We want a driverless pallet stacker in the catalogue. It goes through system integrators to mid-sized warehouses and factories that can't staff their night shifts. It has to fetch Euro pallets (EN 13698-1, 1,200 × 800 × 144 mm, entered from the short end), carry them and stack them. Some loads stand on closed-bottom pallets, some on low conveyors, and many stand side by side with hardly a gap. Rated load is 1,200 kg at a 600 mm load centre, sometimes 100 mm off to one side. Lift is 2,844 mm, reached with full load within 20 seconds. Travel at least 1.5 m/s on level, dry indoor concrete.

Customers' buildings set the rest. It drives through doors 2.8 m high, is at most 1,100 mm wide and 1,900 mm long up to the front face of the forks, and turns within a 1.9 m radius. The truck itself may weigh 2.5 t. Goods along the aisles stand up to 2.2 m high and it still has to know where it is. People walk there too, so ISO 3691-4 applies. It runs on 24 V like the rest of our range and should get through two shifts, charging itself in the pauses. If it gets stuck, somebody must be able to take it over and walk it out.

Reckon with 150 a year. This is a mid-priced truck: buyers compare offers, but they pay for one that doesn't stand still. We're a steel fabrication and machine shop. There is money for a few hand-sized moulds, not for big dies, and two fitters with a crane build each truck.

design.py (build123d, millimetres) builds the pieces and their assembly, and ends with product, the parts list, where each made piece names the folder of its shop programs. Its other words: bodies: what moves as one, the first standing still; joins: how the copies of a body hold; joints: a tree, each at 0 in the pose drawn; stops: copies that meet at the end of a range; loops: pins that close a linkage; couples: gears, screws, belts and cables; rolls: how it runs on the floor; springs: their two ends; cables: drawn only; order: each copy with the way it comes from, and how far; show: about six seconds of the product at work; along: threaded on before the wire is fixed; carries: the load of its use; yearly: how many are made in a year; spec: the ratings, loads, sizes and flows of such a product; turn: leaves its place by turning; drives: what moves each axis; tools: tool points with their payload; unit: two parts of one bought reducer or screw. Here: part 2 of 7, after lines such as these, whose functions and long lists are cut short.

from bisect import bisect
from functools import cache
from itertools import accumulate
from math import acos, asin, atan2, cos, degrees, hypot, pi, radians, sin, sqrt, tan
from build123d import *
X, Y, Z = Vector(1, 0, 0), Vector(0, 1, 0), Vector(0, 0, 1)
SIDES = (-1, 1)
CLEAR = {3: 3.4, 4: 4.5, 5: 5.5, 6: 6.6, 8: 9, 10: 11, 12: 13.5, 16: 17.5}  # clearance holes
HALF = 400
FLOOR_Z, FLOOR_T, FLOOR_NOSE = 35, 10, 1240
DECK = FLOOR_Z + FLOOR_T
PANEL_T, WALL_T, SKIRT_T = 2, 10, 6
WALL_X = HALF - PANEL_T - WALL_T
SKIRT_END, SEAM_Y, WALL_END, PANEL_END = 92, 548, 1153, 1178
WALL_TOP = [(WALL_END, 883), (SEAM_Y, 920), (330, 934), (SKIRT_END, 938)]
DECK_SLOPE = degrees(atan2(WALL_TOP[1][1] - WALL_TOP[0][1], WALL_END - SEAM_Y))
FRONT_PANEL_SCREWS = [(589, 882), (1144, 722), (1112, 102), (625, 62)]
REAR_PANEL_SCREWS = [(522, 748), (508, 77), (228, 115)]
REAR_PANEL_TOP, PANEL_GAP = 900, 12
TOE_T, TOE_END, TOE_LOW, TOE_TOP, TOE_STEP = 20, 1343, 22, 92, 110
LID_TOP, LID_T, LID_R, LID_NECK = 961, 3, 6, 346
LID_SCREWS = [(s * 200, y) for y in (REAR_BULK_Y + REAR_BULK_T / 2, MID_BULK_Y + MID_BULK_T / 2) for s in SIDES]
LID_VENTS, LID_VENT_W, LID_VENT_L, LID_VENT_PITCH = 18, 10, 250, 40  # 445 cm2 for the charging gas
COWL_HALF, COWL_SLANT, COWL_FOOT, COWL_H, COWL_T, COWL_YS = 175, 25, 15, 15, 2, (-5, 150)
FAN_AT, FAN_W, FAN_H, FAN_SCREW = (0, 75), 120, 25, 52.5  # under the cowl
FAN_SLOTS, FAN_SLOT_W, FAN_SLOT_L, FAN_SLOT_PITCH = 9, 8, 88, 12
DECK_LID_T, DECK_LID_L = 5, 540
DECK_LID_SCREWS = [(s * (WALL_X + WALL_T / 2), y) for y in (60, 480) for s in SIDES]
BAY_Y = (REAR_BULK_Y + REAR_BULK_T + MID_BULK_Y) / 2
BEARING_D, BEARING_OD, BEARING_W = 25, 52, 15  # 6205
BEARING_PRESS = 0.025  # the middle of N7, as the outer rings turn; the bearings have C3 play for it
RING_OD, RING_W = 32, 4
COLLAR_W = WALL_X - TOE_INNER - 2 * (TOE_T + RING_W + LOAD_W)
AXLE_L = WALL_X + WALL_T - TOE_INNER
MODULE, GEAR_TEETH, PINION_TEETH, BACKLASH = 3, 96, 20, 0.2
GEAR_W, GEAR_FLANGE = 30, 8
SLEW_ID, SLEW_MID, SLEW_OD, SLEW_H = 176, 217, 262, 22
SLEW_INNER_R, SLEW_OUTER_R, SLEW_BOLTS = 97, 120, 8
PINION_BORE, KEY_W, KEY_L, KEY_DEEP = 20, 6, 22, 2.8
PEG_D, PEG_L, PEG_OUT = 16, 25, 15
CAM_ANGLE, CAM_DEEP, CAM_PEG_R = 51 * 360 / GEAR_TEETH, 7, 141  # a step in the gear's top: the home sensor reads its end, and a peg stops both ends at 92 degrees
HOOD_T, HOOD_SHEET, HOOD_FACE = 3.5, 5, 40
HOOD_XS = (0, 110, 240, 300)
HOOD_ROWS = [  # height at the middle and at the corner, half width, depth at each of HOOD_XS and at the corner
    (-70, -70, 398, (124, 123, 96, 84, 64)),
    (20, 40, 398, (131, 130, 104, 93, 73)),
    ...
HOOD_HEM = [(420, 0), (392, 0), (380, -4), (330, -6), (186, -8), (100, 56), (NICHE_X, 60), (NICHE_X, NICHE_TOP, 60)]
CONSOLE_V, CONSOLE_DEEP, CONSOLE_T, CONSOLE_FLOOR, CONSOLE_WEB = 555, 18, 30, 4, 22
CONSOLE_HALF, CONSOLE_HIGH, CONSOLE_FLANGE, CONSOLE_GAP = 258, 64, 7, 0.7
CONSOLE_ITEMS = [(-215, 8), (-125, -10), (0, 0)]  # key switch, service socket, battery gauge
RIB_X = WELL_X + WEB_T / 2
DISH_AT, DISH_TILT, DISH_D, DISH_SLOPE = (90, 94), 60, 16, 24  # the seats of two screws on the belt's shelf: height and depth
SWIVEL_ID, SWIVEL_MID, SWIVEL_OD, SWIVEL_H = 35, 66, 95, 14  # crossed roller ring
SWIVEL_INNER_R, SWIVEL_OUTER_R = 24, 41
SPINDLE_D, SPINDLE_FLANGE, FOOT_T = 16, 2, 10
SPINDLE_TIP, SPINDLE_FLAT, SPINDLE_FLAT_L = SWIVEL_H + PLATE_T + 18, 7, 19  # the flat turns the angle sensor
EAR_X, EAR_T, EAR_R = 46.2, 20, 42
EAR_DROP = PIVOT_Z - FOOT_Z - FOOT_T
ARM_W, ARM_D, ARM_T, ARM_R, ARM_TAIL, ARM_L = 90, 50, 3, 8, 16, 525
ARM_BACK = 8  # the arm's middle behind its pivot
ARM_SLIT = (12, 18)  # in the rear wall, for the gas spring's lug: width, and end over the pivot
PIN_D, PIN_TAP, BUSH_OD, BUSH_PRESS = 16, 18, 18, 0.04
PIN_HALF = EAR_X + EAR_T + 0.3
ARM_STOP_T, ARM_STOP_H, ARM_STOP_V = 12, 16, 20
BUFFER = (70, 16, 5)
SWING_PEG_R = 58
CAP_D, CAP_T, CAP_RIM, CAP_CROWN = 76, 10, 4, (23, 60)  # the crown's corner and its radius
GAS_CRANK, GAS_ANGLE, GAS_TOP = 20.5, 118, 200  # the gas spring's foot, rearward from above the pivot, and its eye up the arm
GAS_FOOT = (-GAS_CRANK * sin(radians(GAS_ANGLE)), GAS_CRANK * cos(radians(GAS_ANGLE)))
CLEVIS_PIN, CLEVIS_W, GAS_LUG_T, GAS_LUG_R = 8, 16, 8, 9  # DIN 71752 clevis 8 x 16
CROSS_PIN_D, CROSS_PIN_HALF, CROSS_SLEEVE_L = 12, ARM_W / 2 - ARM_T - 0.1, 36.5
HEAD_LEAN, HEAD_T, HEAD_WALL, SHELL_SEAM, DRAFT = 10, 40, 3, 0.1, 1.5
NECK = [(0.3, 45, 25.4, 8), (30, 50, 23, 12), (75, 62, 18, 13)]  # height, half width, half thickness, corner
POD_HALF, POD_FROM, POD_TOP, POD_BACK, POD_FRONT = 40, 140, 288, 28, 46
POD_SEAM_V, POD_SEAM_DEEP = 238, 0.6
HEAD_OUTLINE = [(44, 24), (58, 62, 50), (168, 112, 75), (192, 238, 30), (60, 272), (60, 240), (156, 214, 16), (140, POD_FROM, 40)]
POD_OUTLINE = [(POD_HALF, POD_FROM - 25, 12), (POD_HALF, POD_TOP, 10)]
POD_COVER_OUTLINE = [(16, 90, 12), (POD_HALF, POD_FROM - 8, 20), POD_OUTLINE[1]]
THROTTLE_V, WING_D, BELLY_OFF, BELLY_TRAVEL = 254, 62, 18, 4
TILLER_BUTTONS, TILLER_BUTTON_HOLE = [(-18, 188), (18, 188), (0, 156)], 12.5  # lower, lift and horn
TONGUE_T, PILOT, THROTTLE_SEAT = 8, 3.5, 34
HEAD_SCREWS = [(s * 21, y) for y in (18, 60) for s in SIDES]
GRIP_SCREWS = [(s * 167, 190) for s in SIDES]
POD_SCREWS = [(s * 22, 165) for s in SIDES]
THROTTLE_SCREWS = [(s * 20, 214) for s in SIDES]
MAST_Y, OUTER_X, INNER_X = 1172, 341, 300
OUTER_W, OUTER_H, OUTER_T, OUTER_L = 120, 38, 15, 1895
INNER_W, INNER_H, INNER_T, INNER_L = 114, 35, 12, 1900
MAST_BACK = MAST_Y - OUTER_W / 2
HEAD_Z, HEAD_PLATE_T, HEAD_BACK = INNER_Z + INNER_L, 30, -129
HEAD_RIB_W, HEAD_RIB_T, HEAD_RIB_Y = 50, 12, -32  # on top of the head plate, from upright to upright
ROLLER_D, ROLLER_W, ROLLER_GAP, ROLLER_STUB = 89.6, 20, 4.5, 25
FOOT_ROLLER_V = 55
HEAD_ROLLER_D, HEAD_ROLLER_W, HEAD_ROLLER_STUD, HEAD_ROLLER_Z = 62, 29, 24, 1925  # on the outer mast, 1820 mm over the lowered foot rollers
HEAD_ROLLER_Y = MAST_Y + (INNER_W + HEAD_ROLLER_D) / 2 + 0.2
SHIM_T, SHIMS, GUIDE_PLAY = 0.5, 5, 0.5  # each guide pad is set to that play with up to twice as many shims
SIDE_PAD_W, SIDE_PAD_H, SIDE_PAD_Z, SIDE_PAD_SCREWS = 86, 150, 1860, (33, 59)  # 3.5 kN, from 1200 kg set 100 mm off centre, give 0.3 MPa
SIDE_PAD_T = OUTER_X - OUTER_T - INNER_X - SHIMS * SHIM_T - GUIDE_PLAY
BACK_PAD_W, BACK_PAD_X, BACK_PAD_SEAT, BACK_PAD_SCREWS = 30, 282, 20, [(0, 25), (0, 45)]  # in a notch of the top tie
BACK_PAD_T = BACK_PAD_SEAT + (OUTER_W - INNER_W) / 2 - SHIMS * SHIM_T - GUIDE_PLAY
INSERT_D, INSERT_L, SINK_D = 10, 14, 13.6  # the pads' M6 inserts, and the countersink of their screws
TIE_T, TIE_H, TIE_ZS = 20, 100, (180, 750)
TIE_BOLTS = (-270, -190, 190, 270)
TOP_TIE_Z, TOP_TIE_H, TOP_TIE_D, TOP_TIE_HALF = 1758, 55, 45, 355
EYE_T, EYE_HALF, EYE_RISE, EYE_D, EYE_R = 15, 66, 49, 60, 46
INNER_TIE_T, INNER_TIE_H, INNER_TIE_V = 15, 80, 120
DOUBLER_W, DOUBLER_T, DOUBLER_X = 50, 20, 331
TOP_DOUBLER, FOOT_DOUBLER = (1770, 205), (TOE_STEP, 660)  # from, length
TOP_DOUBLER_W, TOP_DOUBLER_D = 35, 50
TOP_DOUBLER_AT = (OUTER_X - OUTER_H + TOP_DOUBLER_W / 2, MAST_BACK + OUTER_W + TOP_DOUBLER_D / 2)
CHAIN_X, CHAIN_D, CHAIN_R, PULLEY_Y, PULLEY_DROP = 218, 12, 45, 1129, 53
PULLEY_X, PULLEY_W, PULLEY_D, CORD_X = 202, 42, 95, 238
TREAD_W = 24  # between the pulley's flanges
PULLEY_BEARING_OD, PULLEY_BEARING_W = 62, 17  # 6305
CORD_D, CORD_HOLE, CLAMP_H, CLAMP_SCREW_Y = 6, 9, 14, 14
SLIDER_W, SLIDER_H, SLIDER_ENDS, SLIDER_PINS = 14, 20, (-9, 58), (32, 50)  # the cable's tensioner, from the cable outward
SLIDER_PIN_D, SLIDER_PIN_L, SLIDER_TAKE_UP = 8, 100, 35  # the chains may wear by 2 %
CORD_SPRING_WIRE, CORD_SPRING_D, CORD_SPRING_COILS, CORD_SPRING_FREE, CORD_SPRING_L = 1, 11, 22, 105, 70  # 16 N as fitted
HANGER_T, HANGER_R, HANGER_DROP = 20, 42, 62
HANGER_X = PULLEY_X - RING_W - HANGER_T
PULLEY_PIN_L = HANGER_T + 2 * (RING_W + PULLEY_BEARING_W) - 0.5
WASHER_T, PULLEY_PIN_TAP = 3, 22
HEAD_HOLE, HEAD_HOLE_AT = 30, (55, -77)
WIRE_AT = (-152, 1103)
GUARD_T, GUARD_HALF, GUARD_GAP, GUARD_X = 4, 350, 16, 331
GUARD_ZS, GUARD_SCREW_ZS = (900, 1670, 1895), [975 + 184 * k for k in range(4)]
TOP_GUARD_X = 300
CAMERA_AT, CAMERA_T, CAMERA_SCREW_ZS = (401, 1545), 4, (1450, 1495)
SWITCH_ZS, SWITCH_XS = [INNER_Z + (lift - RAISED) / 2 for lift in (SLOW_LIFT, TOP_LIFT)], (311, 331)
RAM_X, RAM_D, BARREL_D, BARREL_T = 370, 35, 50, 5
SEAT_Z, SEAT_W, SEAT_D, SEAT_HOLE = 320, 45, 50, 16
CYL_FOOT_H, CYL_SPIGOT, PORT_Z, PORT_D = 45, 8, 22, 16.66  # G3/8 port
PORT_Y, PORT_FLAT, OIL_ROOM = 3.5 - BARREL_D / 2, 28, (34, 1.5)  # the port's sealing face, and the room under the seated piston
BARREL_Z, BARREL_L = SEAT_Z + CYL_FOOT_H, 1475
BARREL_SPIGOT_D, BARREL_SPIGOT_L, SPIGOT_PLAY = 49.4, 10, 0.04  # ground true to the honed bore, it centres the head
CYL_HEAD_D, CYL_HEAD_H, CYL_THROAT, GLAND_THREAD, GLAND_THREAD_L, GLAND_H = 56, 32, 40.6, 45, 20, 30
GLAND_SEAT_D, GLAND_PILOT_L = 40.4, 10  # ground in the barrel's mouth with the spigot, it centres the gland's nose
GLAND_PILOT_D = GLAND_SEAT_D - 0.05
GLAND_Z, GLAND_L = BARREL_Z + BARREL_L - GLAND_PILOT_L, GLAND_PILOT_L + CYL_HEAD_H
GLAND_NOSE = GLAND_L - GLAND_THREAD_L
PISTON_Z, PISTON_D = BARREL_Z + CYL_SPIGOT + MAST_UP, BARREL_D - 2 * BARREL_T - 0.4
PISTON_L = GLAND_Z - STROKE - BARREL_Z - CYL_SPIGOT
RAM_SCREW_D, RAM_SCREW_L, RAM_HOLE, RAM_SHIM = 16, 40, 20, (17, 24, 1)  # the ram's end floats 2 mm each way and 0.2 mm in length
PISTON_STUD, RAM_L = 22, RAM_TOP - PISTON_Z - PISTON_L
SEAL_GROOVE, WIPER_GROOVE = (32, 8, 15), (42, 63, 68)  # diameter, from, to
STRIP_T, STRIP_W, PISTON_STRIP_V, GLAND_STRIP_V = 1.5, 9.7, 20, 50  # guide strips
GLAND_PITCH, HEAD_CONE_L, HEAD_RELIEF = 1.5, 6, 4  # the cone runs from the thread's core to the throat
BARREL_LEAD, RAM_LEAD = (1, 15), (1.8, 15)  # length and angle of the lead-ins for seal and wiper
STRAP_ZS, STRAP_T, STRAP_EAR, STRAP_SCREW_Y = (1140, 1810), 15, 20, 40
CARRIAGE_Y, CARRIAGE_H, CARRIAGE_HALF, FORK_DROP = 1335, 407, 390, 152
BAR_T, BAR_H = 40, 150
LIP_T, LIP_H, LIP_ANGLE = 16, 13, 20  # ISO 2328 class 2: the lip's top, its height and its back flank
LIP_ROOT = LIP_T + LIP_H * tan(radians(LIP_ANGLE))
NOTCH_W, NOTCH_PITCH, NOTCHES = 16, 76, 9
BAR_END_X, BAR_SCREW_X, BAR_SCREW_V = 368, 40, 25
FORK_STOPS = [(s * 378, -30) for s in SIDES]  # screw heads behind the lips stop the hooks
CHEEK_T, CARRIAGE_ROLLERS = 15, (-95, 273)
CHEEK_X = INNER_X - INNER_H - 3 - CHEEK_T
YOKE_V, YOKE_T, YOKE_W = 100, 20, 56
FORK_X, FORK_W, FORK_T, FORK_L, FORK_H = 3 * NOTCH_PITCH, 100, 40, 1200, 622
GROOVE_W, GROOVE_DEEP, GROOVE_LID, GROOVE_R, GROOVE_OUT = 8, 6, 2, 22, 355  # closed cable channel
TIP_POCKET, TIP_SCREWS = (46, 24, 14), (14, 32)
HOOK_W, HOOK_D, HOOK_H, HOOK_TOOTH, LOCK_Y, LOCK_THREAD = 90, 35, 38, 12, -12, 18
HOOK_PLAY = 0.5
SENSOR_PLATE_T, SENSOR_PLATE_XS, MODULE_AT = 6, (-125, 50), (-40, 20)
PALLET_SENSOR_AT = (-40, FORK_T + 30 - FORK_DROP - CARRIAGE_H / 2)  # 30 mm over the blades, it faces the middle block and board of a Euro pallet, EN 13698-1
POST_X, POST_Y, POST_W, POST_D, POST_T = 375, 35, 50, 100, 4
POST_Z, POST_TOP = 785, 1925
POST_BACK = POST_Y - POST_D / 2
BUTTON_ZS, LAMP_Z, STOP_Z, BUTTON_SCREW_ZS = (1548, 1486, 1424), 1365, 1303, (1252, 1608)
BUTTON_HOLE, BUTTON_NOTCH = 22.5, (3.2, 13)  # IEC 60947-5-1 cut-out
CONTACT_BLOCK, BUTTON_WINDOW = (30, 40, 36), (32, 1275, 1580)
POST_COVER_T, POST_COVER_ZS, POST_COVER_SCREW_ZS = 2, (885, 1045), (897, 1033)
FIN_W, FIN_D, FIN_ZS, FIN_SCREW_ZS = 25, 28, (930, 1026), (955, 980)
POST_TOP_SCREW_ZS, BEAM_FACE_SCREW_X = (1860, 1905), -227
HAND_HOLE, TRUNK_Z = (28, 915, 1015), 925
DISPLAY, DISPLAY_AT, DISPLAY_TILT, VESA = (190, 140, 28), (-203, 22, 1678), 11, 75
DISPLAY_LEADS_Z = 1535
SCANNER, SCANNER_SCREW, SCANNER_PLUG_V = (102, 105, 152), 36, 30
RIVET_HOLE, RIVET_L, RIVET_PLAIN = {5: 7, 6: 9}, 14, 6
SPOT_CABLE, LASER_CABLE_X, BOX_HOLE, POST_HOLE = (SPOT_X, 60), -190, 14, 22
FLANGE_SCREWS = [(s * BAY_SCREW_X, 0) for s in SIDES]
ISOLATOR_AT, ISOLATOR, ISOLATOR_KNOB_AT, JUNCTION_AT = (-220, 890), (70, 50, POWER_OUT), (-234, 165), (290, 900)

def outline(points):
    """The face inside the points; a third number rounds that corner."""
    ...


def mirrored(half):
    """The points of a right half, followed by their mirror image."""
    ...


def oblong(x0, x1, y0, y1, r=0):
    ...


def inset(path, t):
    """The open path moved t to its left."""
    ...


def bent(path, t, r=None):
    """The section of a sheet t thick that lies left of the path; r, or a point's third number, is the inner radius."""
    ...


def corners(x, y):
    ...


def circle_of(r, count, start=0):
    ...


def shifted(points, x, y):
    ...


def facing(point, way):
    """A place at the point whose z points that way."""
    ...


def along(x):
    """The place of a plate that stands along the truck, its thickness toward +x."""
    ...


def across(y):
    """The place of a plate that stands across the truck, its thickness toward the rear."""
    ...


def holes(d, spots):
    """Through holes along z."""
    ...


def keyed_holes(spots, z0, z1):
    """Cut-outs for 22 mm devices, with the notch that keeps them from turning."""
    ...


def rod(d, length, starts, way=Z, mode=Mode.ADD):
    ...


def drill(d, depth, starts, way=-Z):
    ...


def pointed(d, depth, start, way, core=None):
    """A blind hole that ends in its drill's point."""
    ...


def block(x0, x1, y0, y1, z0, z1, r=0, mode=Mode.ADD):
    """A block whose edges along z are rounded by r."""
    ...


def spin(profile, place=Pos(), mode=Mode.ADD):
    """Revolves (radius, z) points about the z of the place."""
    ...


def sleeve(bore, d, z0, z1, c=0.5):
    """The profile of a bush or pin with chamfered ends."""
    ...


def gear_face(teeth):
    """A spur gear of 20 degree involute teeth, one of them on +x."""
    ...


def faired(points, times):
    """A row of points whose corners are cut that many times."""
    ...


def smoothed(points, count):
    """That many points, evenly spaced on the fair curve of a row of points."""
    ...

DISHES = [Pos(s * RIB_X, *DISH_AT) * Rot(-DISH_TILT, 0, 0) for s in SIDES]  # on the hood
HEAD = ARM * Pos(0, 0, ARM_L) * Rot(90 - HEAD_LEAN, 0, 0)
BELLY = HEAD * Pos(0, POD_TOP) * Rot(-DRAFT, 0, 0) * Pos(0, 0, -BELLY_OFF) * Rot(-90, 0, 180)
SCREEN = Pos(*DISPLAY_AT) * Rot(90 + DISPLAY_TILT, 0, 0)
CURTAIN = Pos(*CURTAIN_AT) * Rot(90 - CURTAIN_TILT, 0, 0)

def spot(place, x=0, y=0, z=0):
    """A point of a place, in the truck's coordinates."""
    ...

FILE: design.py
# ======== Panels, lids and hood ========
@cache
def make_front_panel():
    top = WALL_TOP[1][1] - (PANEL_END - SEAM_Y) * tan(radians(DECK_SLOPE))
    with BuildPart() as part:
        extrude(outline([(SEAM_Y + 2, FLOOR_Z, 3), (PANEL_END, FLOOR_Z, 3), (PANEL_END, top - 1, 3), (SEAM_Y + 2, WALL_TOP[1][1] - 1, 3)]), PANEL_T)
        holes(CLEAR[8], FRONT_PANEL_SCREWS)
    return part.part


@cache
def make_rear_panel():
    with BuildPart() as part:
        extrude(oblong(SKIRT_END + PANEL_GAP, SEAM_Y - 2, FLOOR_Z, REAR_PANEL_TOP, 3), PANEL_T)
        holes(CLEAR[8], REAR_PANEL_SCREWS)
    return part.part


@cache
def make_deck_lid():
    with BuildPart() as part:
        with BuildSketch():
            add(oblong(-HALF, HALF, 0, DECK_LID_L, 5))
            add(oblong(CORD_X - 12, CORD_X + 12, DECK_LID_L - 18, DECK_LID_L + 20, 6), mode=Mode.SUBTRACT)  # carriage cable
        extrude(amount=DECK_LID_T)
        holes(CLEAR[5], DECK_LID_SCREWS)
    return part.part


@cache
def make_battery_lid():
    """Drawn with its top at z = 0."""
    side, front, rear = WALL_X + WALL_T, SEAM_Y - 2, SKIRT_END + 4
    with BuildPart() as part:
        extrude(across(front - 18) * bent([(side, -60), (side, 0), (-side, 0), (-side, -60)], LID_T, LID_R), front - 18 - rear)
        extrude(outline([(y, z + 1 - LID_TOP) for y, z in WALL_TOP[1:]] + [(SKIRT_END, -70), (SEAM_Y, -70)]).moved(along(-HALF)), 2 * HALF, mode=Mode.SUBTRACT)
        extrude(along(-LID_NECK) * bent([(front, -33), (front, 0), (POST_BACK - 1, 0), (POST_BACK - 1, -22)], LID_T, LID_R), 2 * LID_NECK)
        holes(CLEAR[5], LID_SCREWS)
        with BuildSketch():
            with Locations((0, BAY_Y)), GridLocations(LID_VENT_PITCH, 0, LID_VENTS, 1):
                SlotOverall(LID_VENT_L, LID_VENT_W, rotation=90)
            with Locations(FAN_AT), GridLocations(FAN_SLOT_PITCH, 0, FAN_SLOTS, 1):
                SlotOverall(FAN_SLOT_L, FAN_SLOT_W, rotation=90)
        extrude(amount=-LID_T, mode=Mode.SUBTRACT)
        holes(4, shifted(corners(FAN_SCREW, FAN_SCREW), *FAN_AT))
        holes(44, [ISOLATOR_KNOB_AT])
    return part.part


@cache
def make_lid_cowl():
    """The raised step on the lid: it roofs the fan's slots and is open to the rear, away from the battery's vents."""
    (rear, front), crown = COWL_YS, COWL_HALF - COWL_SLANT
    with BuildPart() as part:
        extrude(across(front - 3 * COWL_T) * bent(mirrored([(COWL_HALF + COWL_FOOT, COWL_T), (COWL_HALF, COWL_T), (crown, COWL_H)]), COWL_T), front - 3 * COWL_T - rear)
        extrude(along(2 * COWL_T - crown) * bent([(front, 0.5), (front, COWL_H), (rear, COWL_H)], COWL_T), 2 * (crown - 2 * COWL_T))
    return part.part


@cache
def hood_skin(wall):
    """The hood's face, that far inside: a belt that follows the skirt, a scoop for the tiller between two pillars, a rounded brow."""
    net = []
    for middle, corner, half, depths in HOOD_ROWS:
        xs = (*HOOD_XS, half - 6)
        row = [(x, middle + (corner - middle) * max(x - HOOD_XS[1], 0) / (xs[-1] - HOOD_XS[1]), h) for x, h in zip(xs, depths)]
        net.append(row + [(half, corner, depths[-1] / 4), (half + 4, corner, -45)])
    for rise, drop in ((4, 32), (10, 95)):  # the top turns forward, past the rim
        net.append([(x, v + rise, h - drop) for x, v, h in net[len(HOOD_ROWS) - 1]])
    rows = [smoothed([Vector(p) for p in mirrored(row[::-1])], 61) for row in net]
    grid = [faired(list(column), 2) for column in zip(*rows)]
    if wall:
        near = lambda k, n: (max(k - 1, 0), min(k + 1, n - 1))
        slope = lambda row, k: row[near(k, len(row))[1]] - row[near(k, len(row))[0]]
        grid = [[p + slope([r[j] for r in grid], i).cross(slope(row, j)).normalized() * wall for j, p in enumerate(row)] for i, row in enumerate(grid)]
    return Shell.make_loft([Wire([Edge.make_spline(column, parameters=list(range(len(column))))]) for column in grid]).face()


@cache
def hood_body(wall, depth, foot):
    """All that lies under that skin, down to that depth and foot."""
    stock = Solid.make_box(840, 700 - foot, 160 - depth, Plane((-420, foot, depth)))
    r, rise = DISH_D / 2 + wall * tan(radians(DISH_SLOPE / 2)), 9
    with BuildPart() as part:
        add(min(stock.split(hood_skin(wall), keep=Keep.ALL), key=lambda half: half.bounding_box().max.Z))
        for dish in DISHES:
            spin([(0, -wall), (r, -wall), (r + rise / tan(radians(DISH_SLOPE)), rise - wall), (0, rise - wall)], dish, Mode.SUBTRACT)
    return part.part


def console_outline(grow):
    x, v = CONSOLE_HALF + grow, CONSOLE_HIGH + grow
    return outline(mirrored([(x - 38, -v, 80 + grow), (x + 4, v - 4, 18 + grow)]))


def hood_hem():
    """What is trimmed from the formed hood's lower edge: the step over the skirt and the tiller's niche."""
    return outline(mirrored([(HOOD_HEM[0][0], -80)] + HOOD_HEM))


@cache
def make_hood():
    with BuildPart() as part:
        add(hood_body(0, 0, -15))
        add(hood_body(HOOD_T, -5, -20), mode=Mode.SUBTRACT)
        extrude(hood_hem(), 160, both=True, mode=Mode.SUBTRACT)
        extrude(Pos(0, CONSOLE_V) * console_outline(CONSOLE_GAP), 160, mode=Mode.SUBTRACT)
        for dish in DISHES:
            drill(CLEAR[5], HOOD_T, [dish.position], spot(dish) - spot(dish, z=1))
    return part.part


def console_pockets():
    """Each with the height of its floor: the whole field inside the rim, and three bays in it."""
    x, v = CONSOLE_HALF - 10, CONSOLE_HIGH - 10
    right = [(78, -v, 10), (x - 38, -v, 70), (x + 4, v - 4, 10), (78, v - 4, 10)]
    bays = [outline(right), outline([(-a, b, r) for a, b, r in right]), oblong(-66, 66, -v, v - 4, 10)]
    return [(outline(mirrored(right[1:3])), CONSOLE_WEB - CONSOLE_DEEP)] + [(bay, CONSOLE_FLOOR - CONSOLE_DEEP) for bay in bays]


@cache
def make_console():
    with BuildPart() as part:
        extrude(console_outline(CONSOLE_FLANGE), -CONSOLE_DEEP)
        extrude(console_outline(0), CONSOLE_T - CONSOLE_DEEP)
        for pocket, floor in console_pockets():
            extrude(Pos(0, 0, floor) * pocket, CONSOLE_T, mode=Mode.SUBTRACT)
        keyed_holes(CONSOLE_ITEMS[:1], -CONSOLE_DEEP, 0)
        holes(BUTTON_HOLE, CONSOLE_ITEMS[1:])
        holes(CLEAR[5], [(s * RIB_X, 0) for s in SIDES])
    return part.part


# ======== Wheels and steering ========
GEAR_SCREWS = circle_of(SLEW_OUTER_R, 10)[1:]  # none over the helical wheel; the gap clocks gear and ring


@cache
def make_load_axle():
    with BuildPart() as part:
        spin(sleeve(0, BEARING_D - 0.02, 0, AXLE_L, 1))
    return part.part


@cache
def make_spacer_ring():
    with BuildPart() as part:
        spin(sleeve(BEARING_D + 0.2, RING_OD, 0, RING_W, 0.3))
    return part.part


@cache
def make_axle_collar():
    with BuildPart() as part:
        spin(sleeve(BEARING_D + 0.2, RING_OD, 0, COLLAR_W - 0.3, 0.3))
    return part.part


def cam_sector():
    """The step's outline; it runs out into the air on both sides of the rim."""
    inner, outer = SLEW_OD / 2 - 10, MODULE * (GEAR_TEETH / 2 + 1) + 10
    at = lambda r, share: Vector(r, 0).rotate(Axis.Z, -CAM_ANGLE * share)
    arcs = [Edge.make_three_point_arc(at(r, 0), at(r, 0.5), at(r, 1)) for r in (inner, outer)]
    face = Face(Wire(arcs + [Edge.make_line(at(inner, share), at(outer, share)) for share in (0, 1)]))
    return face.fillet_2d(10.5, face.vertices())


@cache
def make_steering_gear():
    with BuildPart() as part:
        extrude(gear_face(GEAR_TEETH), GEAR_W, dir=Z)
        seat = SLEW_OD / 2 + 0.05
        spin([(0, 0), (SLEW_MID / 2 + 1, 0), (SLEW_MID / 2 + 1, GEAR_FLANGE), (seat, GEAR_FLANGE), (seat, GEAR_W - 1), (seat + 1, GEAR_W), (0, GEAR_W)], mode=Mode.SUBTRACT)
        holes(CLEAR[8], GEAR_SCREWS)
        extrude(Pos(0, 0, GEAR_W) * cam_sector(), CAM_DEEP, dir=-Z, mode=Mode.SUBTRACT)
    return part.part


@cache
def make_steering_pinion():
    with BuildPart() as part:
        extrude(gear_face(PINION_TEETH), GEAR_W + 1, dir=Z)
        holes(PINION_BORE, [(0, 0)])
        block(0, PINION_BORE / 2 + KEY_DEEP, -KEY_W / 2, KEY_W / 2, 0, GEAR_W + 1, mode=Mode.SUBTRACT)  # DIN 6885 keyway
    return part.part


@cache
def make_end_washer():
    with BuildPart() as part:
        spin(sleeve(CLEAR[8], RING_OD, 0, WASHER_T, 0.3))
    return part.part


# ======== Tiller ========
@cache
def make_tiller_spindle():
    """Centres the foot in the swivel ring, turns the angle sensor and carries the cable."""
    pilot, tip = SWIVEL_ID / 2 - 0.02, -SPINDLE_TIP
    with BuildPart() as part:
        spin([(5, SPINDLE_FLANGE), (31, SPINDLE_FLANGE), (31, 0), (pilot, 0), (pilot, -9), (pilot - 1, -10), (SPINDLE_D / 2 - 0.02, -10), (SPINDLE_D / 2 - 0.02, tip + 0.5), (SPINDLE_D / 2 - 0.52, tip), (5, tip)])
        holes(CLEAR[5], circle_of(SWIVEL_INNER_R, 4, 45))
        block(SPINDLE_FLAT, SPINDLE_D, -SPINDLE_D, SPINDLE_D, tip, tip + SPINDLE_FLAT_L, mode=Mode.SUBTRACT)
    return part.part


@cache
def make_tiller_base():
    with BuildPart() as part:
        extrude(outline(mirrored([(EAR_X + EAR_T, -36, 6), (EAR_X + EAR_T, 36, 6), (30, 36, 8), (14, SWING_PEG_R + PEG_D, 12)])), FOOT_T)
        holes(20, [(0, 0)])
        holes(PEG_D, [(0, SWING_PEG_R)])
        holes(CLEAR[5], circle_of(SWIVEL_INNER_R, 4, 45))
    return part.part


@cache
def make_tiller_ear():
    with BuildPart() as part:
        extrude(outline([(-36, -EAR_DROP), (26, -EAR_DROP), (EAR_R, -20, 20), (EAR_R, EAR_R, 12), (-EAR_R, EAR_R, EAR_R), (-EAR_R, -2), (-EAR_R - 8, -28, 4)]), EAR_T)
        holes(BUSH_OD, [(0, 0)])
        holes(CLEAR[6], [GAS_FOOT])  # under the cap, for the key of the clevis screw
    return part.part


@cache
def make_tiller_stop():
    """Welded between the ears."""
    with BuildPart() as part:
        block(-EAR_X, EAR_X, -ARM_STOP_T / 2, ARM_STOP_T / 2, -ARM_STOP_H / 2, ARM_STOP_H / 2)
    return part.part


@cache
def make_tiller_buffer():
    """Takes the arm as it comes upright. It goes on last: without it the arm leans forward until the gas spring is slack.."""
    w, h, t = BUFFER
    with BuildPart() as part:
        extrude(oblong(-w / 2, w / 2, -h / 2, h / 2, 3), t)
    return part.part


def arm_slit():
    w, top = ARM_SLIT
    return outline(mirrored([(w / 2, -ARM_TAIL - 2 * w, w / 2), (w / 2, top, w / 2)]))


@cache
def make_tiller_arm():
    with BuildPart() as part:
        block(-ARM_W / 2, ARM_W / 2, -ARM_D / 2, ARM_D / 2, -ARM_TAIL, ARM_L + 10, ARM_R)
        block(ARM_T - ARM_W / 2, ARM_W / 2 - ARM_T, ARM_T - ARM_D / 2, ARM_D / 2 - ARM_T, -ARM_TAIL, ARM_L + 10, ARM_R - ARM_T, Mode.SUBTRACT)
        split(bisect_by=Plane(Pos(0, 0, ARM_L) * Rot(-HEAD_LEAN, 0, 0)), keep=Keep.BOTTOM)
        drill(PIN_D, ARM_W, [(ARM_W / 2, ARM_BACK, 0)], -X)
        drill(CLEAR[6], ARM_W, [(ARM_W / 2, 0, GAS_TOP)], -X)
        extrude(across(ARM_T - ARM_D / 2) * arm_slit(), ARM_T, mode=Mode.SUBTRACT)
    return part.part


@cache
def make_tiller_pin():
    with BuildPart() as part:
        spin(sleeve(0, PIN_D - 0.05, -PIN_HALF, PIN_HALF, 1))
        for s in SIDES:
            drill(6, PIN_TAP, [(0, 0, s * PIN_HALF)], Z * -s)
    return part.part


@cache
def make_tiller_cap():
    with BuildPart() as part:
        spin([(CLEAR[6] / 2, 0), (CAP_D / 2, 0), (CAP_D / 2, CAP_RIM), (CAP_CROWN[0], CAP_T, CAP_CROWN[1]), (CLEAR[6] / 2, CAP_T)])
    return part.part


@cache
def make_spring_lug():
    """Welded to the tiller's base, it reaches into the arm and carries the gas spring's clevis. Drawn from that pin."""
    with BuildPart() as part:
        extrude(outline(mirrored([(GAS_LUG_R, -EAR_DROP - GAS_FOOT[1]), (GAS_LUG_R, GAS_LUG_R, GAS_LUG_R)])), GAS_LUG_T)
        holes(CLEVIS_PIN, [(0, 0)])
    return part.part


@cache
def make_cross_pin():
    """Screwed between the arm's walls, it carries the gas spring's eye."""
    with BuildPart() as part:
        spin(sleeve(0, CROSS_PIN_D, -CROSS_PIN_HALF, CROSS_PIN_HALF, 1))
        for s in SIDES:
            drill(6, PIN_TAP, [(0, 0, s * CROSS_PIN_HALF)], Z * -s)
    return part.part


@cache
def make_tiller_tongue():
    """Welded into the arm's top."""
    inner = ARM_W / 2 - ARM_T - 0.1
    with BuildPart() as part:
        extrude(outline(mirrored([(inner, -30), (inner, -1), (32, -1, 3), (32, 74, 8)])), TONGUE_T)
        holes(5, HEAD_SCREWS)
    return part.part


def shrunk(points, t):
    """The corners of a counter-clockwise outline, moved t inward."""
    ring = [points[-1], *points, points[0]]
    turns = [1 if (p[0] - a[0]) * (b[1] - p[1]) > (p[1] - a[1]) * (b[0] - p[0]) else -1 for a, p, b in zip(ring, points, ring[2:])]
    return [(*q, *(r - t * turn for r in p[2:])) for p, q, turn in zip(points, inset(ring, t)[1:], turns)]


def dome(half, height, r, wall, rounded=lambda edge: True):
    """A drafted, round-shouldered half of the handle on the parting plane, or its hollow that far inside."""
    with BuildPart() as part:
        extrude(outline(shrunk(mirrored(half), wall)), height - wall, taper=DRAFT)
        fillet(part.faces().sort_by(Axis.Z)[-1].edges().filter_by(rounded), r - wall)
    return part.part


@cache
def handle_half(wall):
    """The twin loops and the neck that flows into the arm: y up the head, z off the parting plane."""
    sides = lambda e: e.center().Y > HEAD_OUTLINE[0][1] + 6 and not (e.center().Y > POD_FROM + 50 and abs(e.center().X) < HEAD_OUTLINE[4][0] + 6)
    lean = tan(radians(DRAFT))
    with BuildPart() as part:
        add(dome(HEAD_OUTLINE, HEAD_T / 2, 12, wall, sides))
        loft([across(y - wall / 3) * outline(mirrored([(w - wall, 0), (w - wall - h * lean, h - wall, r - wall)])) for y, w, h, r in NECK])
    return part.part


def posts(d, z0, z1, spots, mode=Mode.ADD):
    """Drafted bosses or pockets, d across at z0."""
    for p in spots:
        spin([(0, z0), (d / 2, z0), (d / 2 + (z1 - z0) * tan(radians(DRAFT)), z1), (0, z1)], Pos(*p), mode)


def pilots(z0, z1, spots):
    """Core pins for self-tapping screws."""
    for p in spots:
        spin([(0, z0), (PILOT / 2, z0), (PILOT / 2 - (z1 - z0) / 100, z1), (0, z1)], Pos(*p))


SHELL_SCREWS = [(HEAD_SCREWS, TONGUE_T / 2), (GRIP_SCREWS, 0)]  # with the height at which their bosses end


@cache
def front_shell_skin():
    with BuildPart() as part:
        add([handle_half(0), dome(POD_OUTLINE, POD_FRONT, 7, 0)])
        for spots, z in SHELL_SCREWS + [(POD_SCREWS, 0)]:
            posts(9, z + HEAD_WALL, POD_FRONT + 1, spots, Mode.SUBTRACT)
    return part.part


@cache
def front_shell_room():
    with BuildPart() as part:
        add([handle_half(HEAD_WALL), dome(POD_OUTLINE, POD_FRONT, 7, HEAD_WALL)])
        for spots, z in SHELL_SCREWS + [(POD_SCREWS, 0)]:
            posts(14, z, POD_FRONT, spots, Mode.SUBTRACT)
            rod(4.6, HEAD_WALL, [(*p, z) for p in spots])
        posts(8.5, THROTTLE_SEAT, POD_FRONT, THROTTLE_SCREWS, Mode.SUBTRACT)
        pilots(THROTTLE_SEAT, POD_FRONT - 2, THROTTLE_SCREWS)
        rod(9, 2 * POD_HALF + 2, [(-POD_HALF - 1, THROTTLE_V, 0)], X)
    return part.part


@cache
def make_front_shell():
    """The half of the handle toward the truck, with the pod that holds throttle and belly switch."""
    with BuildPart() as part:
        add(front_shell_skin())
        add(front_shell_room(), mode=Mode.SUBTRACT)
        seat = (HEAD * Rot(0, 180, 0)).inverse() * BELLY
        drill(12.5, HEAD_WALL + 1, [seat.position], spot(seat) - spot(seat, z=1))
    return part.part


@cache
def rear_shell_room():
    with BuildPart() as part:
        add(handle_half(HEAD_WALL))
        for spots, z in SHELL_SCREWS:
            posts(8.5, max(z - SHELL_SEAM, 0), POD_FRONT, spots, Mode.SUBTRACT)
        pilots(TONGUE_T / 2 - SHELL_SEAM, NECK[1][2] - 2, HEAD_SCREWS[:2])
        pilots(TONGUE_T / 2 - SHELL_SEAM, HEAD_T / 2 - 2.5, HEAD_SCREWS[2:])
        pilots(0, HEAD_T / 2 - 2.5, GRIP_SCREWS)
    return part.part


@cache
def make_rear_shell():
    with BuildPart() as part:
        add(handle_half(0))
        add(rear_shell_room(), mode=Mode.SUBTRACT)
    return part.part

@cache
def pod_cover_skin():
    seam = outline([(POD_SEAM_V - POD_SEAM_DEEP, POD_BACK), (POD_SEAM_V, POD_BACK - POD_SEAM_DEEP), (POD_SEAM_V + POD_SEAM_DEEP, POD_BACK)])
    with BuildPart() as part:
        add(dome(POD_COVER_OUTLINE, POD_BACK, 6, 0))
        extrude(along(0) * seam, POD_HALF, both=True, mode=Mode.SUBTRACT)
    return part.part


@cache
def pod_cover_room():
    """The cover's hollow, and the step in its rim that lies over the handle's yoke."""
    with BuildPart() as part:
        add(dome(POD_COVER_OUTLINE, POD_BACK, 6, HEAD_WALL))
        posts(8.5, 0, POD_BACK, POD_SCREWS, Mode.SUBTRACT)
        pilots(0, POD_BACK - 2.5, POD_SCREWS)
        rod(TILLER_BUTTON_HOLE, HEAD_WALL, [(*p, POD_BACK - HEAD_WALL) for p in TILLER_BUTTONS])
        rod(9, 2 * POD_HALF + 2, [(-POD_HALF - 1, THROTTLE_V, 0)], X)
        top = HEAD_T / 2 + 0.3
        extrude(along(-POD_HALF - 1) * outline([(70, 0), (POD_FROM + 0.3, 0), (POD_FROM + 0.3 - top * tan(radians(DRAFT)), top, 12), (70, top)]), 2 * POD_HALF + 2)
    return part.part


@cache
def make_pod_cover():
    with BuildPart() as part:
        add(pod_cover_skin())
        add(pod_cover_room(), mode=Mode.SUBTRACT)
    return part.part


# ======== Mast ========
def channel(w, h, t):
    return outline(mirrored([(w / 2, 0), (w / 2, h), (w / 2 - t, h), (w / 2 - t, t)]))


def outer_upright(s):
    """The web's back lies on y = 0; the rear flange is on the side -s."""
    flange = lambda x, z: (-s * OUTER_W / 2, OUTER_X - x, z - DECK)
    with BuildPart() as part:
        extrude(channel(OUTER_W, OUTER_H, OUTER_T), OUTER_L)
        drill(6, 13, [flange(GUARD_X, z) for z in (*GUARD_SCREW_ZS, *CAMERA_SCREW_ZS)], X * s)
        drill(8, OUTER_T, [(t * STRAP_SCREW_Y, 0, z + STRAP_T / 2 - DECK) for z in STRAP_ZS for t in SIDES], Y)
        with Locations(*[facing((x, 0, SIDE_PAD_Z + v - DECK), -Y) for x, v in corners(*SIDE_PAD_SCREWS)]):
            CounterSinkHole(CLEAR[6] / 2, SINK_D / 2, OUTER_T, 90)
        if s > 0:
            drill(4, 12, [flange(x, z) for x in SWITCH_XS for z in SWITCH_ZS], X * s)
    return part.part


@cache
def make_left_upright():
    return outer_upright(-1)


@cache
def make_right_upright():
    return outer_upright(1)


@cache
def make_inner_upright():
    with BuildPart() as part:
        extrude(channel(INNER_W, INNER_H, INNER_T), INNER_L)
        drill(ROLLER_STUB, INNER_T, [(0, 0, FOOT_ROLLER_V)], Y)
    return part.part


@cache
def make_mast_tie():
    with BuildPart() as part:
        extrude(oblong(6 - OUTER_X, OUTER_X - 6, -TIE_H / 2, TIE_H / 2, 5), TIE_T)
        holes(16, [(x, 0) for x in TIE_BOLTS])
        drill(5, 14, [(WIRE_AT[0] + s * 45, TIE_H / 2, TIE_T / 2) for s in SIDES], -Y)
    return part.part


@cache
def make_top_tie():
    """Its front face lies on y = 0."""
    back = PULLEY_Y - CHAIN_R - MAST_BACK
    with BuildPart() as part:
        block(-TOP_TIE_HALF, TOP_TIE_HALF, -TOP_TIE_D, 0, 0, TOP_TIE_H)
        holes(CLEAR[16], [(s * CHAIN_X, back) for s in SIDES])
        holes(CORD_HOLE, [(CORD_X, back), (WIRE_AT[0], WIRE_AT[1] - MAST_BACK)])
        drill(6, 16, [(CORD_X + x, back, 0) for x in SLIDER_PINS], Z)
        with Locations(*[(s * BACK_PAD_X, -BACK_PAD_SEAT / 2, TOP_TIE_H / 2) for s in SIDES]):
            Box(BACK_PAD_W + 1, BACK_PAD_SEAT, TOP_TIE_H, mode=Mode.SUBTRACT)
        with Locations(*[facing((s * BACK_PAD_X, -TOP_TIE_D, z), -Y) for s in SIDES for _, z in BACK_PAD_SCREWS]):
            CounterSinkHole(CLEAR[6] / 2, SINK_D / 2, TOP_TIE_D, 90)
        drill(6, 16, [(s * TOP_GUARD_X, -TOP_TIE_D, TOP_TIE_H - 15) for s in SIDES], Y)
    return part.part


def side_plate(t, hole):
    with BuildPart() as part:
        block(-SIDE_PAD_W / 2, SIDE_PAD_W / 2, -SIDE_PAD_H / 2, SIDE_PAD_H / 2, 0, t)
        holes(hole, corners(*SIDE_PAD_SCREWS))
    return part.part


@cache
def make_side_pad():
    """Lies in the head of an outer upright, backed by its web, and guides the inner upright's back, which is left bare and greased.."""
    return side_plate(SIDE_PAD_T, INSERT_D)


@cache
def make_side_shim():
    return side_plate(SHIM_T, CLEAR[6])


def back_plate(t, hole):
    with BuildPart() as part:
        block(-BACK_PAD_W / 2, BACK_PAD_W / 2, 0, TOP_TIE_H, 0, t)
        holes(hole, BACK_PAD_SCREWS)
    return part.part


@cache
def make_back_pad():
    """Lies in the top tie's notch and keeps the inner upright against its head roller."""
    return back_plate(BACK_PAD_T, INSERT_D)


@cache
def make_back_shim():
    return back_plate(SHIM_T, CLEAR[6])


@cache
def make_cord_slider():
    """Carries the clamp of the carriage cable."""
    with BuildPart() as part:
        block(*SLIDER_ENDS, -SLIDER_W / 2, SLIDER_W / 2, 0, SLIDER_H)
        holes(CORD_D + 1, [(0, 0)])
        holes(5, [(CLAMP_SCREW_Y, 0)])
        holes(SLIDER_PIN_D + 0.2, [(x, 0) for x in SLIDER_PINS])
    return part.part


@cache
def make_cord_spring():
    with BuildPart() as part:
        rod(CORD_SPRING_D, CORD_SPRING_L, [(0, 0, 0)])
        holes(CORD_SPRING_D - 2 * CORD_SPRING_WIRE, [(0, 0)])
    return part.part


@cache
def make_lifting_eye():
    with BuildPart() as part:
        with BuildSketch():
            add(outline(mirrored([(EYE_HALF, 0), (EYE_HALF, 4), (EYE_HALF - 12, 8, 8), (EYE_R - 8, EYE_RISE + EYE_R, EYE_R - 4)])))
        extrude(amount=EYE_T)
        holes(EYE_D, [(0, EYE_RISE)])
    return part.part


@cache
def make_top_doubler():
    """Carries a head roller."""
    with BuildPart() as part:
        block(-TOP_DOUBLER_W / 2, TOP_DOUBLER_W / 2, -TOP_DOUBLER_D / 2, TOP_DOUBLER_D / 2, 0, TOP_DOUBLER[1])
        drill(HEAD_ROLLER_STUD, TOP_DOUBLER_W, [(TOP_DOUBLER_W / 2, HEAD_ROLLER_Y - TOP_DOUBLER_AT[1], HEAD_ROLLER_Z - TOP_DOUBLER[0])], -X)
    return part.part


@cache
def make_foot_doubler():
    with BuildPart() as part:
        block(-DOUBLER_W / 2, DOUBLER_W / 2, -DOUBLER_T / 2, DOUBLER_T / 2, 0, FOOT_DOUBLER[1])
    return part.part


@cache
def make_cylinder_seat():
    with BuildPart() as part:
        block(-SEAT_W / 2, SEAT_W / 2, -SEAT_D / 2, SEAT_D / 2, TOE_STEP - SEAT_Z, 0)
        drill(SEAT_HOLE, 16, [(RAM_X - OUTER_X - SEAT_W / 2, 0, 0)])
    return part.part


@cache
def make_inner_tie():
    with BuildPart() as part:
        block(INNER_H - INNER_X, INNER_X - INNER_H, -INNER_TIE_T / 2, INNER_TIE_T / 2, -INNER_TIE_H / 2, INNER_TIE_H / 2)
    return part.part


@cache
def make_head_plate():
    front = INNER_W / 2
    with BuildPart() as part:
        extrude(outline(mirrored([(HALF, HEAD_BACK, 25), (HALF, front, 50), (HANGER_X - 20, front, 10), (HANGER_X - 60, 0, 30)])), HEAD_PLATE_T)
        holes(RAM_HOLE, [(s * RAM_X, 0) for s in SIDES])
        drill(8, 18, [(WIRE_AT[0], WIRE_AT[1] - MAST_Y, 0)], Z)
        holes(HEAD_HOLE, [HEAD_HOLE_AT])
    return part.part


@cache
def make_head_rib():
    """Stiffens the head plate between the rams."""
    with BuildPart() as part:
        block(-INNER_X, INNER_X, -HEAD_RIB_W / 2, HEAD_RIB_W / 2, 0, HEAD_RIB_T)
    return part.part


@cache
def make_pulley_hanger():
    with BuildPart() as part:
        extrude(outline(mirrored([(HANGER_R, 0), (HANGER_R, -HANGER_DROP - HANGER_R, HANGER_R)])), HANGER_T)
        holes(BEARING_D, [(0, -PULLEY_DROP)])
    return part.part


@cache
def make_chain_pulley():
    """A flanged, hardened tread for the leaf chain and a groove for the carriage cable, on two 6305 bearings."""
    rim, seat, land, wide = PULLEY_D / 2, (PULLEY_BEARING_OD - BEARING_PRESS) / 2, 28, PULLEY_BEARING_W
    chain, cord = CHAIN_X - PULLEY_X, CORD_X - PULLEY_X
    tread, groove = CHAIN_R - CHAIN_D / 2, CHAIN_R - CORD_D / 2
    near, far = chain - TREAD_W / 2, chain + TREAD_W / 2
    outside = [(rim - 0.5, 0), (rim, 0.5), (rim, near), (tread, near), (tread, far), (rim, far),
               (rim, cord - 3.5), (groove, cord - 3.5), (groove, cord + 3.5), (rim, cord + 3.5), (rim, PULLEY_W - 0.5), (rim - 0.5, PULLEY_W)]
    inside = [(seat + 0.5, PULLEY_W), (seat, PULLEY_W - 0.5), (seat, wide + RING_W), (land, wide + RING_W), (land, wide), (seat, wide), (seat, 0.5), (seat + 0.5, 0)]
    with BuildPart() as part:
        spin(outside + inside)
    return part.part


@cache
def make_pulley_pin():
    r = BEARING_D / 2 - 0.005
    with BuildPart() as part:
        spin([(0, -4), (RING_OD / 2 - 1, -4), (RING_OD / 2, -3), (RING_OD / 2, 0), (r, 0), (r, PULLEY_PIN_L - 1), (r - 1, PULLEY_PIN_L), (0, PULLEY_PIN_L)])
        drill(8, PULLEY_PIN_TAP, [(0, 0, PULLEY_PIN_L)])
    return part.part


@cache
def make_lower_guard():
    with BuildPart() as part:
        extrude(oblong(-GUARD_HALF, GUARD_HALF, 0, GUARD_ZS[1] - GUARD_ZS[0], 10), GUARD_T)
        holes(CLEAR[6], [(s * GUARD_X, z - GUARD_ZS[0]) for s in SIDES for z in GUARD_SCREW_ZS])
    return part.part


@cache
def make_upper_guard():
    with BuildPart() as part:
        extrude(oblong(-GUARD_HALF + 20, GUARD_HALF - 20, 0, GUARD_ZS[2] - GUARD_ZS[1], 20), GUARD_T)
        holes(CLEAR[6], [(s * TOP_GUARD_X, TOP_TIE_Z + TOP_TIE_H - 15 - GUARD_ZS[1]) for s in SIDES])
    return part.part


@cache
def make_camera_bracket():
    """Drawn from the upper screw; it is turned over for the other side."""
    low, (x, v) = CAMERA_SCREW_ZS[0] - CAMERA_SCREW_ZS[1], (CAMERA_AT[0] - GUARD_X, CAMERA_AT[1] - CAMERA_SCREW_ZS[1])
    with BuildPart() as part:
        extrude(outline([(-14, low - 16, 6), (42, low - 16, 14), (42, v - 26, 6), (x + 12, v - 14, 8), (x + 12, v + 12, 10), (22, v + 12, 10), (22, 14, 6), (-14, 14, 6)]), CAMERA_T)
        holes(CLEAR[6], [(0, 0), (0, low), (x, v)])
    return part.part


# ======== Lift cylinders ========
@cache
def make_cylinder_foot():
    r, spigot = BARREL_D / 2, BARREL_D / 2 - BARREL_T - 0.15
    with BuildPart() as part:
        spin([(0, -12), (6.9, -12), (7.9, -11), (7.9, 0), (r, 0), (r, CYL_FOOT_H), (spigot, CYL_FOOT_H), (spigot, CYL_FOOT_H + CYL_SPIGOT - 1), (spigot - 1, CYL_FOOT_H + CYL_SPIGOT), (0, CYL_FOOT_H + CYL_SPIGOT)])
        pointed(12, CYL_FOOT_H + CYL_SPIGOT - PORT_Z + 8, (0, 0, CYL_FOOT_H + CYL_SPIGOT), -Z)
        drill(*OIL_ROOM, [(0, 0, CYL_FOOT_H + CYL_SPIGOT)])
        block(-r, r, -r, PORT_Y, PORT_Z - PORT_FLAT / 2, PORT_Z + PORT_FLAT / 2, mode=Mode.SUBTRACT)
        pointed(PORT_D, 16.5, (0, PORT_Y, PORT_Z), Y, 15.3)
    return part.part


def lead_in(length, angle):
    return length, length * tan(radians(angle))


def barrel_mouth():
    """From the honed bore outward: a cone that leads the seal in, the gland's seat, and a second cone."""
    bore, seat, floor = BARREL_D / 2 - BARREL_T, GLAND_SEAT_D / 2, BARREL_L - GLAND_PILOT_L - 0.5
    long, wide = lead_in(*BARREL_LEAD)
    return [(bore, floor - long), (seat, floor), (seat, BARREL_L - long), (seat + wide, BARREL_L)]


@cache
def make_cylinder_barrel():
    r, spigot, shoulder = BARREL_D / 2, BARREL_SPIGOT_D / 2, BARREL_L - BARREL_SPIGOT_L - 2
    with BuildPart() as part:
        spin([(r - BARREL_T, 0), (r, 0), (r, shoulder), (spigot, shoulder), (spigot, BARREL_L), *barrel_mouth()[::-1]])
    return part.part


@cache
def make_cylinder_head():
    """Its cone closes the seal's lip to a throat that is wider than the bore, and narrower than the barrel's own lead-in."""
    r, thread, socket, foot = CYL_HEAD_D / 2, GLAND_THREAD / 2, (BARREL_SPIGOT_D + SPIGOT_PLAY) / 2, -BARREL_SPIGOT_L
    throat, core, relief = CYL_THROAT / 2, thread - GLAND_PITCH / 2, HEAD_CONE_L + HEAD_RELIEF
    with BuildPart() as part:
        spin([(socket, foot + 0.5), (socket + 0.5, foot), (r - 1, foot), (r, foot + 1), (r, CYL_HEAD_H - 0.5), (r - 0.5, CYL_HEAD_H), (thread + 0.8, CYL_HEAD_H), (thread + 0.3, CYL_HEAD_H - 1), (thread + 0.3, CYL_HEAD_H - 5),
              (thread, CYL_HEAD_H - 5), (thread, relief), (thread + 0.3, relief), (thread + 0.3, HEAD_CONE_L), (core, HEAD_CONE_L), (throat, 0), (socket, 0)])
    return part.part


@cache
def make_cylinder_gland():
    r, thread, nose, top = CYL_HEAD_D / 2, GLAND_THREAD / 2, GLAND_PILOT_D / 2, GLAND_L + GLAND_H
    bore, strip, (d, z0, z1) = RAM_D / 2 + 0.25, RAM_D / 2 + STRIP_T, WIPER_GROOVE
    with BuildPart() as part:
        spin([(bore, 0), (nose - 0.4, 0), (nose, 0.4), (nose, GLAND_NOSE), (thread - 1.2, GLAND_NOSE), (thread, GLAND_NOSE + 1.2),
              (thread, GLAND_L - 4), (thread - 1.3, GLAND_L - 4), (thread - 1.3, GLAND_L), (r, GLAND_L), (r, top - 2), (r - 2, top),
              (bore + 0.5, top), (bore, top - 0.5), (bore, z1), (d / 2, z1), (d / 2, z0), (bore, z0),
              (bore, GLAND_STRIP_V + STRIP_W), (strip, GLAND_STRIP_V + STRIP_W), (strip, GLAND_STRIP_V), (bore, GLAND_STRIP_V)])
        for s in SIDES:
            drill(5, 4, [(0, s * r, GLAND_L + 12)], Y * -s)  # for the hook spanner
        drill(3, r - RAM_D / 2, [(-r, 0, GLAND_L + 4)], X)  # vents the room over the piston
    return part.part


@cache
def make_ram():
    r, (long, wide) = RAM_D / 2, lead_in(*RAM_LEAD)
    with BuildPart() as part:
        spin([(0, 0), (r - wide, 0), (r, long), (r, RAM_L - long), (r - wide, RAM_L), (0, RAM_L)])
        drill(16, 30, [(0, 0, 0)], Z)
        drill(12, 30, [(0, 0, RAM_L)])
    return part.part


@cache
def make_piston():
    """Single-acting."""
    r, top, (d, z0, z1) = PISTON_D / 2, PISTON_L, SEAL_GROOVE
    strip = BARREL_D / 2 - BARREL_T - STRIP_T
    with BuildPart() as part:
        spin([(0, 0), (r - 1, 0), (r, 1), (r, z0), (d / 2, z0), (d / 2, z1), (r, z1),
              (r, PISTON_STRIP_V), (strip, PISTON_STRIP_V), (strip, PISTON_STRIP_V + STRIP_W), (r, PISTON_STRIP_V + STRIP_W),
              (r, top - 0.3), (r - 0.3, top), (6.5, top), (6.5, top + 4), (8, top + 4), (8, top + PISTON_STUD - 1.5), (6.5, top + PISTON_STUD), (0, top + PISTON_STUD)])
    return part.part


@cache
def make_cylinder_strap():
    web, r = OUTER_X - RAM_X, BARREL_D / 2 + 0.2
    half = [(r + 7, r + 7, r + 6), (web + STRAP_EAR, r + 7), (web + STRAP_EAR, STRAP_SCREW_Y + 10, 3), (web, STRAP_SCREW_Y + 10), (web, r), (r, r, r)]
    with BuildPart() as part:
        extrude(outline(half + [(p[0], -p[1], *p[2:]) for p in half[::-1]]), STRAP_T)
        drill(CLEAR[8], STRAP_EAR, [(web + STRAP_EAR, s * STRAP_SCREW_Y, STRAP_T / 2) for s in SIDES], -X)
    return part.part


# ======== Carriage and forks ========
NOTCH_XS = [NOTCH_PITCH * (k - NOTCHES // 2) for k in range(NOTCHES)]


@cache
def make_carriage_bar():
    """The lip is on top, at z = 0; the lower bar is the same piece turned over."""
    with BuildPart() as part:
        block(-CARRIAGE_HALF, CARRIAGE_HALF, -BAR_T, 0, -BAR_H, 0)
        extrude(along(0) * outline([(-BAR_T, -LIP_H), (-LIP_ROOT, -LIP_H), (-LIP_T, 0), (-BAR_T, 0)]), CARRIAGE_HALF, both=True, mode=Mode.SUBTRACT)
        with Locations(*[(x, -BAR_T / 2, -LIP_H / 2) for x in NOTCH_XS]):
            Box(NOTCH_W, BAR_T, LIP_H, mode=Mode.SUBTRACT)
        drill(10, 24, [(s * BAR_END_X, -BAR_T / 2, -BAR_H) for s in SIDES], Z)
        drill(10, 30, [(*p, -LIP_H) for p in FORK_STOPS])
        drill(6, 16, [(s * BAR_SCREW_X, -BAR_T, BAR_SCREW_V - BAR_H) for s in SIDES], Y)
    return part.part


@cache
def make_carriage_cheek():
    y, (low, high) = MAST_Y - CARRIAGE_Y, CARRIAGE_ROLLERS
    with BuildPart() as part:
        extrude(outline([(y - 32, low - 38, 25), (y + 45, low - 38, 25), (-BAR_T, LIP_H + 8), (-BAR_T, CARRIAGE_H - 22), (y + 75, CARRIAGE_H - 22, 15), (y + 65, high + 32, 15), (y - 32, high + 32, 25)]), CHEEK_T)
        holes(ROLLER_STUB, [(y, low), (y, high)])
    return part.part


@cache
def make_chain_yoke():
    with BuildPart() as part:
        extrude(oblong(-CHEEK_X, CHEEK_X, -YOKE_W / 2, YOKE_W / 2), YOKE_T)
        holes(CLEAR[16], [(s * CHAIN_X, 0) for s in SIDES])
        holes(CORD_HOLE, [(CORD_X, 0)])
        holes(5, [(CORD_X, CLAMP_SCREW_Y)])
    return part.part


FORK_TIP = FORK_T + FORK_L
GROOVE_PATH = [(FORK_TIP - TIP_POCKET[0] + 6, FORK_T / 2), (FORK_T / 2 + 4, FORK_T / 2, GROOVE_R), (FORK_T / 2 + 4, GROOVE_OUT, GROOVE_R), (-8, GROOVE_OUT)]


def fork_groove():
    return bent([(*q, *(r - GROOVE_W / 2 for r in p[2:])) for p, q in zip(GROOVE_PATH, inset(GROOVE_PATH, -GROOVE_W / 2))], GROOVE_W)


@cache
def make_fork():
    """A fork maker's arm, upset and bent hot, with a closed channel for the tip sensor's cable."""
    length, width, deep = TIP_POCKET
    with BuildPart() as part:
        extrude(outline([(0, 0, 32), (FORK_TIP, 0, 4), (FORK_TIP, FORK_T, 4), (FORK_T, FORK_T, 22), (FORK_T, FORK_H, 25), (0, FORK_H, 4)]), FORK_W)
        extrude(Pos(0, 0, FORK_W - GROOVE_LID) * fork_groove(), -GROOVE_DEEP, mode=Mode.SUBTRACT)
        block(FORK_TIP - length, FORK_TIP + 10, (FORK_T - width) / 2, (FORK_T + width) / 2, FORK_W - deep, FORK_W, 5, Mode.SUBTRACT)
        drill(4, 12, [(FORK_TIP - x, FORK_T / 2, FORK_W - deep) for x in TIP_SCREWS])
    return part.part


@cache
def make_fork_hook():
    """Bears on the lip at z = 0 and on its flank; it comes on the fork, whose back lies at y = 0."""
    throat = LIP_T + HOOK_PLAY
    mouth = throat + HOOK_TOOTH * tan(radians(LIP_ANGLE))
    with BuildPart() as part:
        block(-HOOK_W / 2, HOOK_W / 2, -HOOK_D, 0, -HOOK_TOOTH, HOOK_H)
        extrude(along(0) * outline([(-mouth, -HOOK_TOOTH), (0, -HOOK_TOOTH), (0, 0), (-throat, 0)]), HOOK_W / 2, both=True, mode=Mode.SUBTRACT)
        holes(LOCK_THREAD, [(0, LOCK_Y)])
    return part.part


SENSOR_PLATE_SCREWS = corners(BAR_SCREW_X, CARRIAGE_H / 2 - BAR_H + BAR_SCREW_V)


@cache
def make_sensor_plate():
    """Its tongue carries the pallet sensor down between the forks."""
    (left, right), (x, v) = SENSOR_PLATE_XS, PALLET_SENSOR_AT
    with BuildPart() as part:
        extrude(outline([(left, -95, 8), (x - 20, -95, 8), (x - 20, v - 17, 12), (x + 20, v - 17, 12), (x + 20, -95, 8), (right, -95, 8), (right, 95, 8), (left, 95, 8)]), SENSOR_PLATE_T)
        holes(CLEAR[6], SENSOR_PLATE_SCREWS)
        holes(18, [PALLET_SENSOR_AT])
        holes(6, shifted(FLANGE_SCREWS, *MODULE_AT))
    return part.part


# ======== Gantry ========
DISPLAY_ARM_SCREWS = [(-POST_X + POST_W / 2 - DISPLAY_AT[0], s * 30, -30) for s in SIDES]


def post_windows():
    """In the rear wall: one takes the buttons' contact blocks, one reaches the leads where they come in."""
    return [oblong(-w / 2, w / 2, z0 - POST_Z, z1 - POST_Z, 7) for w, z0, z1 in (BUTTON_WINDOW, HAND_HOLE)]


def post(s):
    """Drawn on its own centre line, at the truck's heights less POST_Z."""
    rear = lambda zs: [(0, -POST_D / 2, z - POST_Z) for z in zs]
    with BuildPart() as part:
        block(-POST_W / 2, POST_W / 2, -POST_D / 2, POST_D / 2, 0, POST_TOP - POST_Z, POST_T + 1)
        block(POST_T - POST_W / 2, POST_W / 2 - POST_T, POST_T - POST_D / 2, POST_D / 2 - POST_T, 0, POST_TOP - POST_Z, 1, Mode.SUBTRACT)
        extrude([across(POST_T - POST_D / 2) * window for window in post_windows()], POST_T, mode=Mode.SUBTRACT)
        drill(4, POST_T, rear(POST_COVER_SCREW_ZS), Y)
        drill(RIVET_HOLE[5], POST_T, rear(BUTTON_SCREW_ZS), Y)
        if s < 0:
            drill(4, POST_T, rear(POST_TOP_SCREW_ZS), Y)
            drill(RIVET_HOLE[6], POST_T, [spot(SCREEN, *p) - Vector(-POST_X, POST_Y, POST_Z) for p in DISPLAY_ARM_SCREWS], -X)
            drill(POST_HOLE, POST_T, [(POST_W / 2, 0, DISPLAY_LEADS_Z - POST_Z)], -X)
        else:
            drill(POST_HOLE, POST_T, rear([spot(CURTAIN, z=SCANNER_PLUG_V).Z]), Y)
            drill(POST_HOLE, POST_T, [(-POST_W / 2, 0, TRUNK_Z - POST_Z)], X)
    return part.part


@cache
def make_left_post():
    return post(-1)


@cache
def make_right_post():
    return post(1)


@cache
def make_post_cover():
    low, top = POST_COVER_ZS
    with BuildPart() as part:
        extrude(oblong(-20, 20, 0, top - low, 6), POST_COVER_T)
        holes(CLEAR[4], [(0, z - low) for z in POST_COVER_SCREW_ZS + FIN_SCREW_ZS])
    return part.part
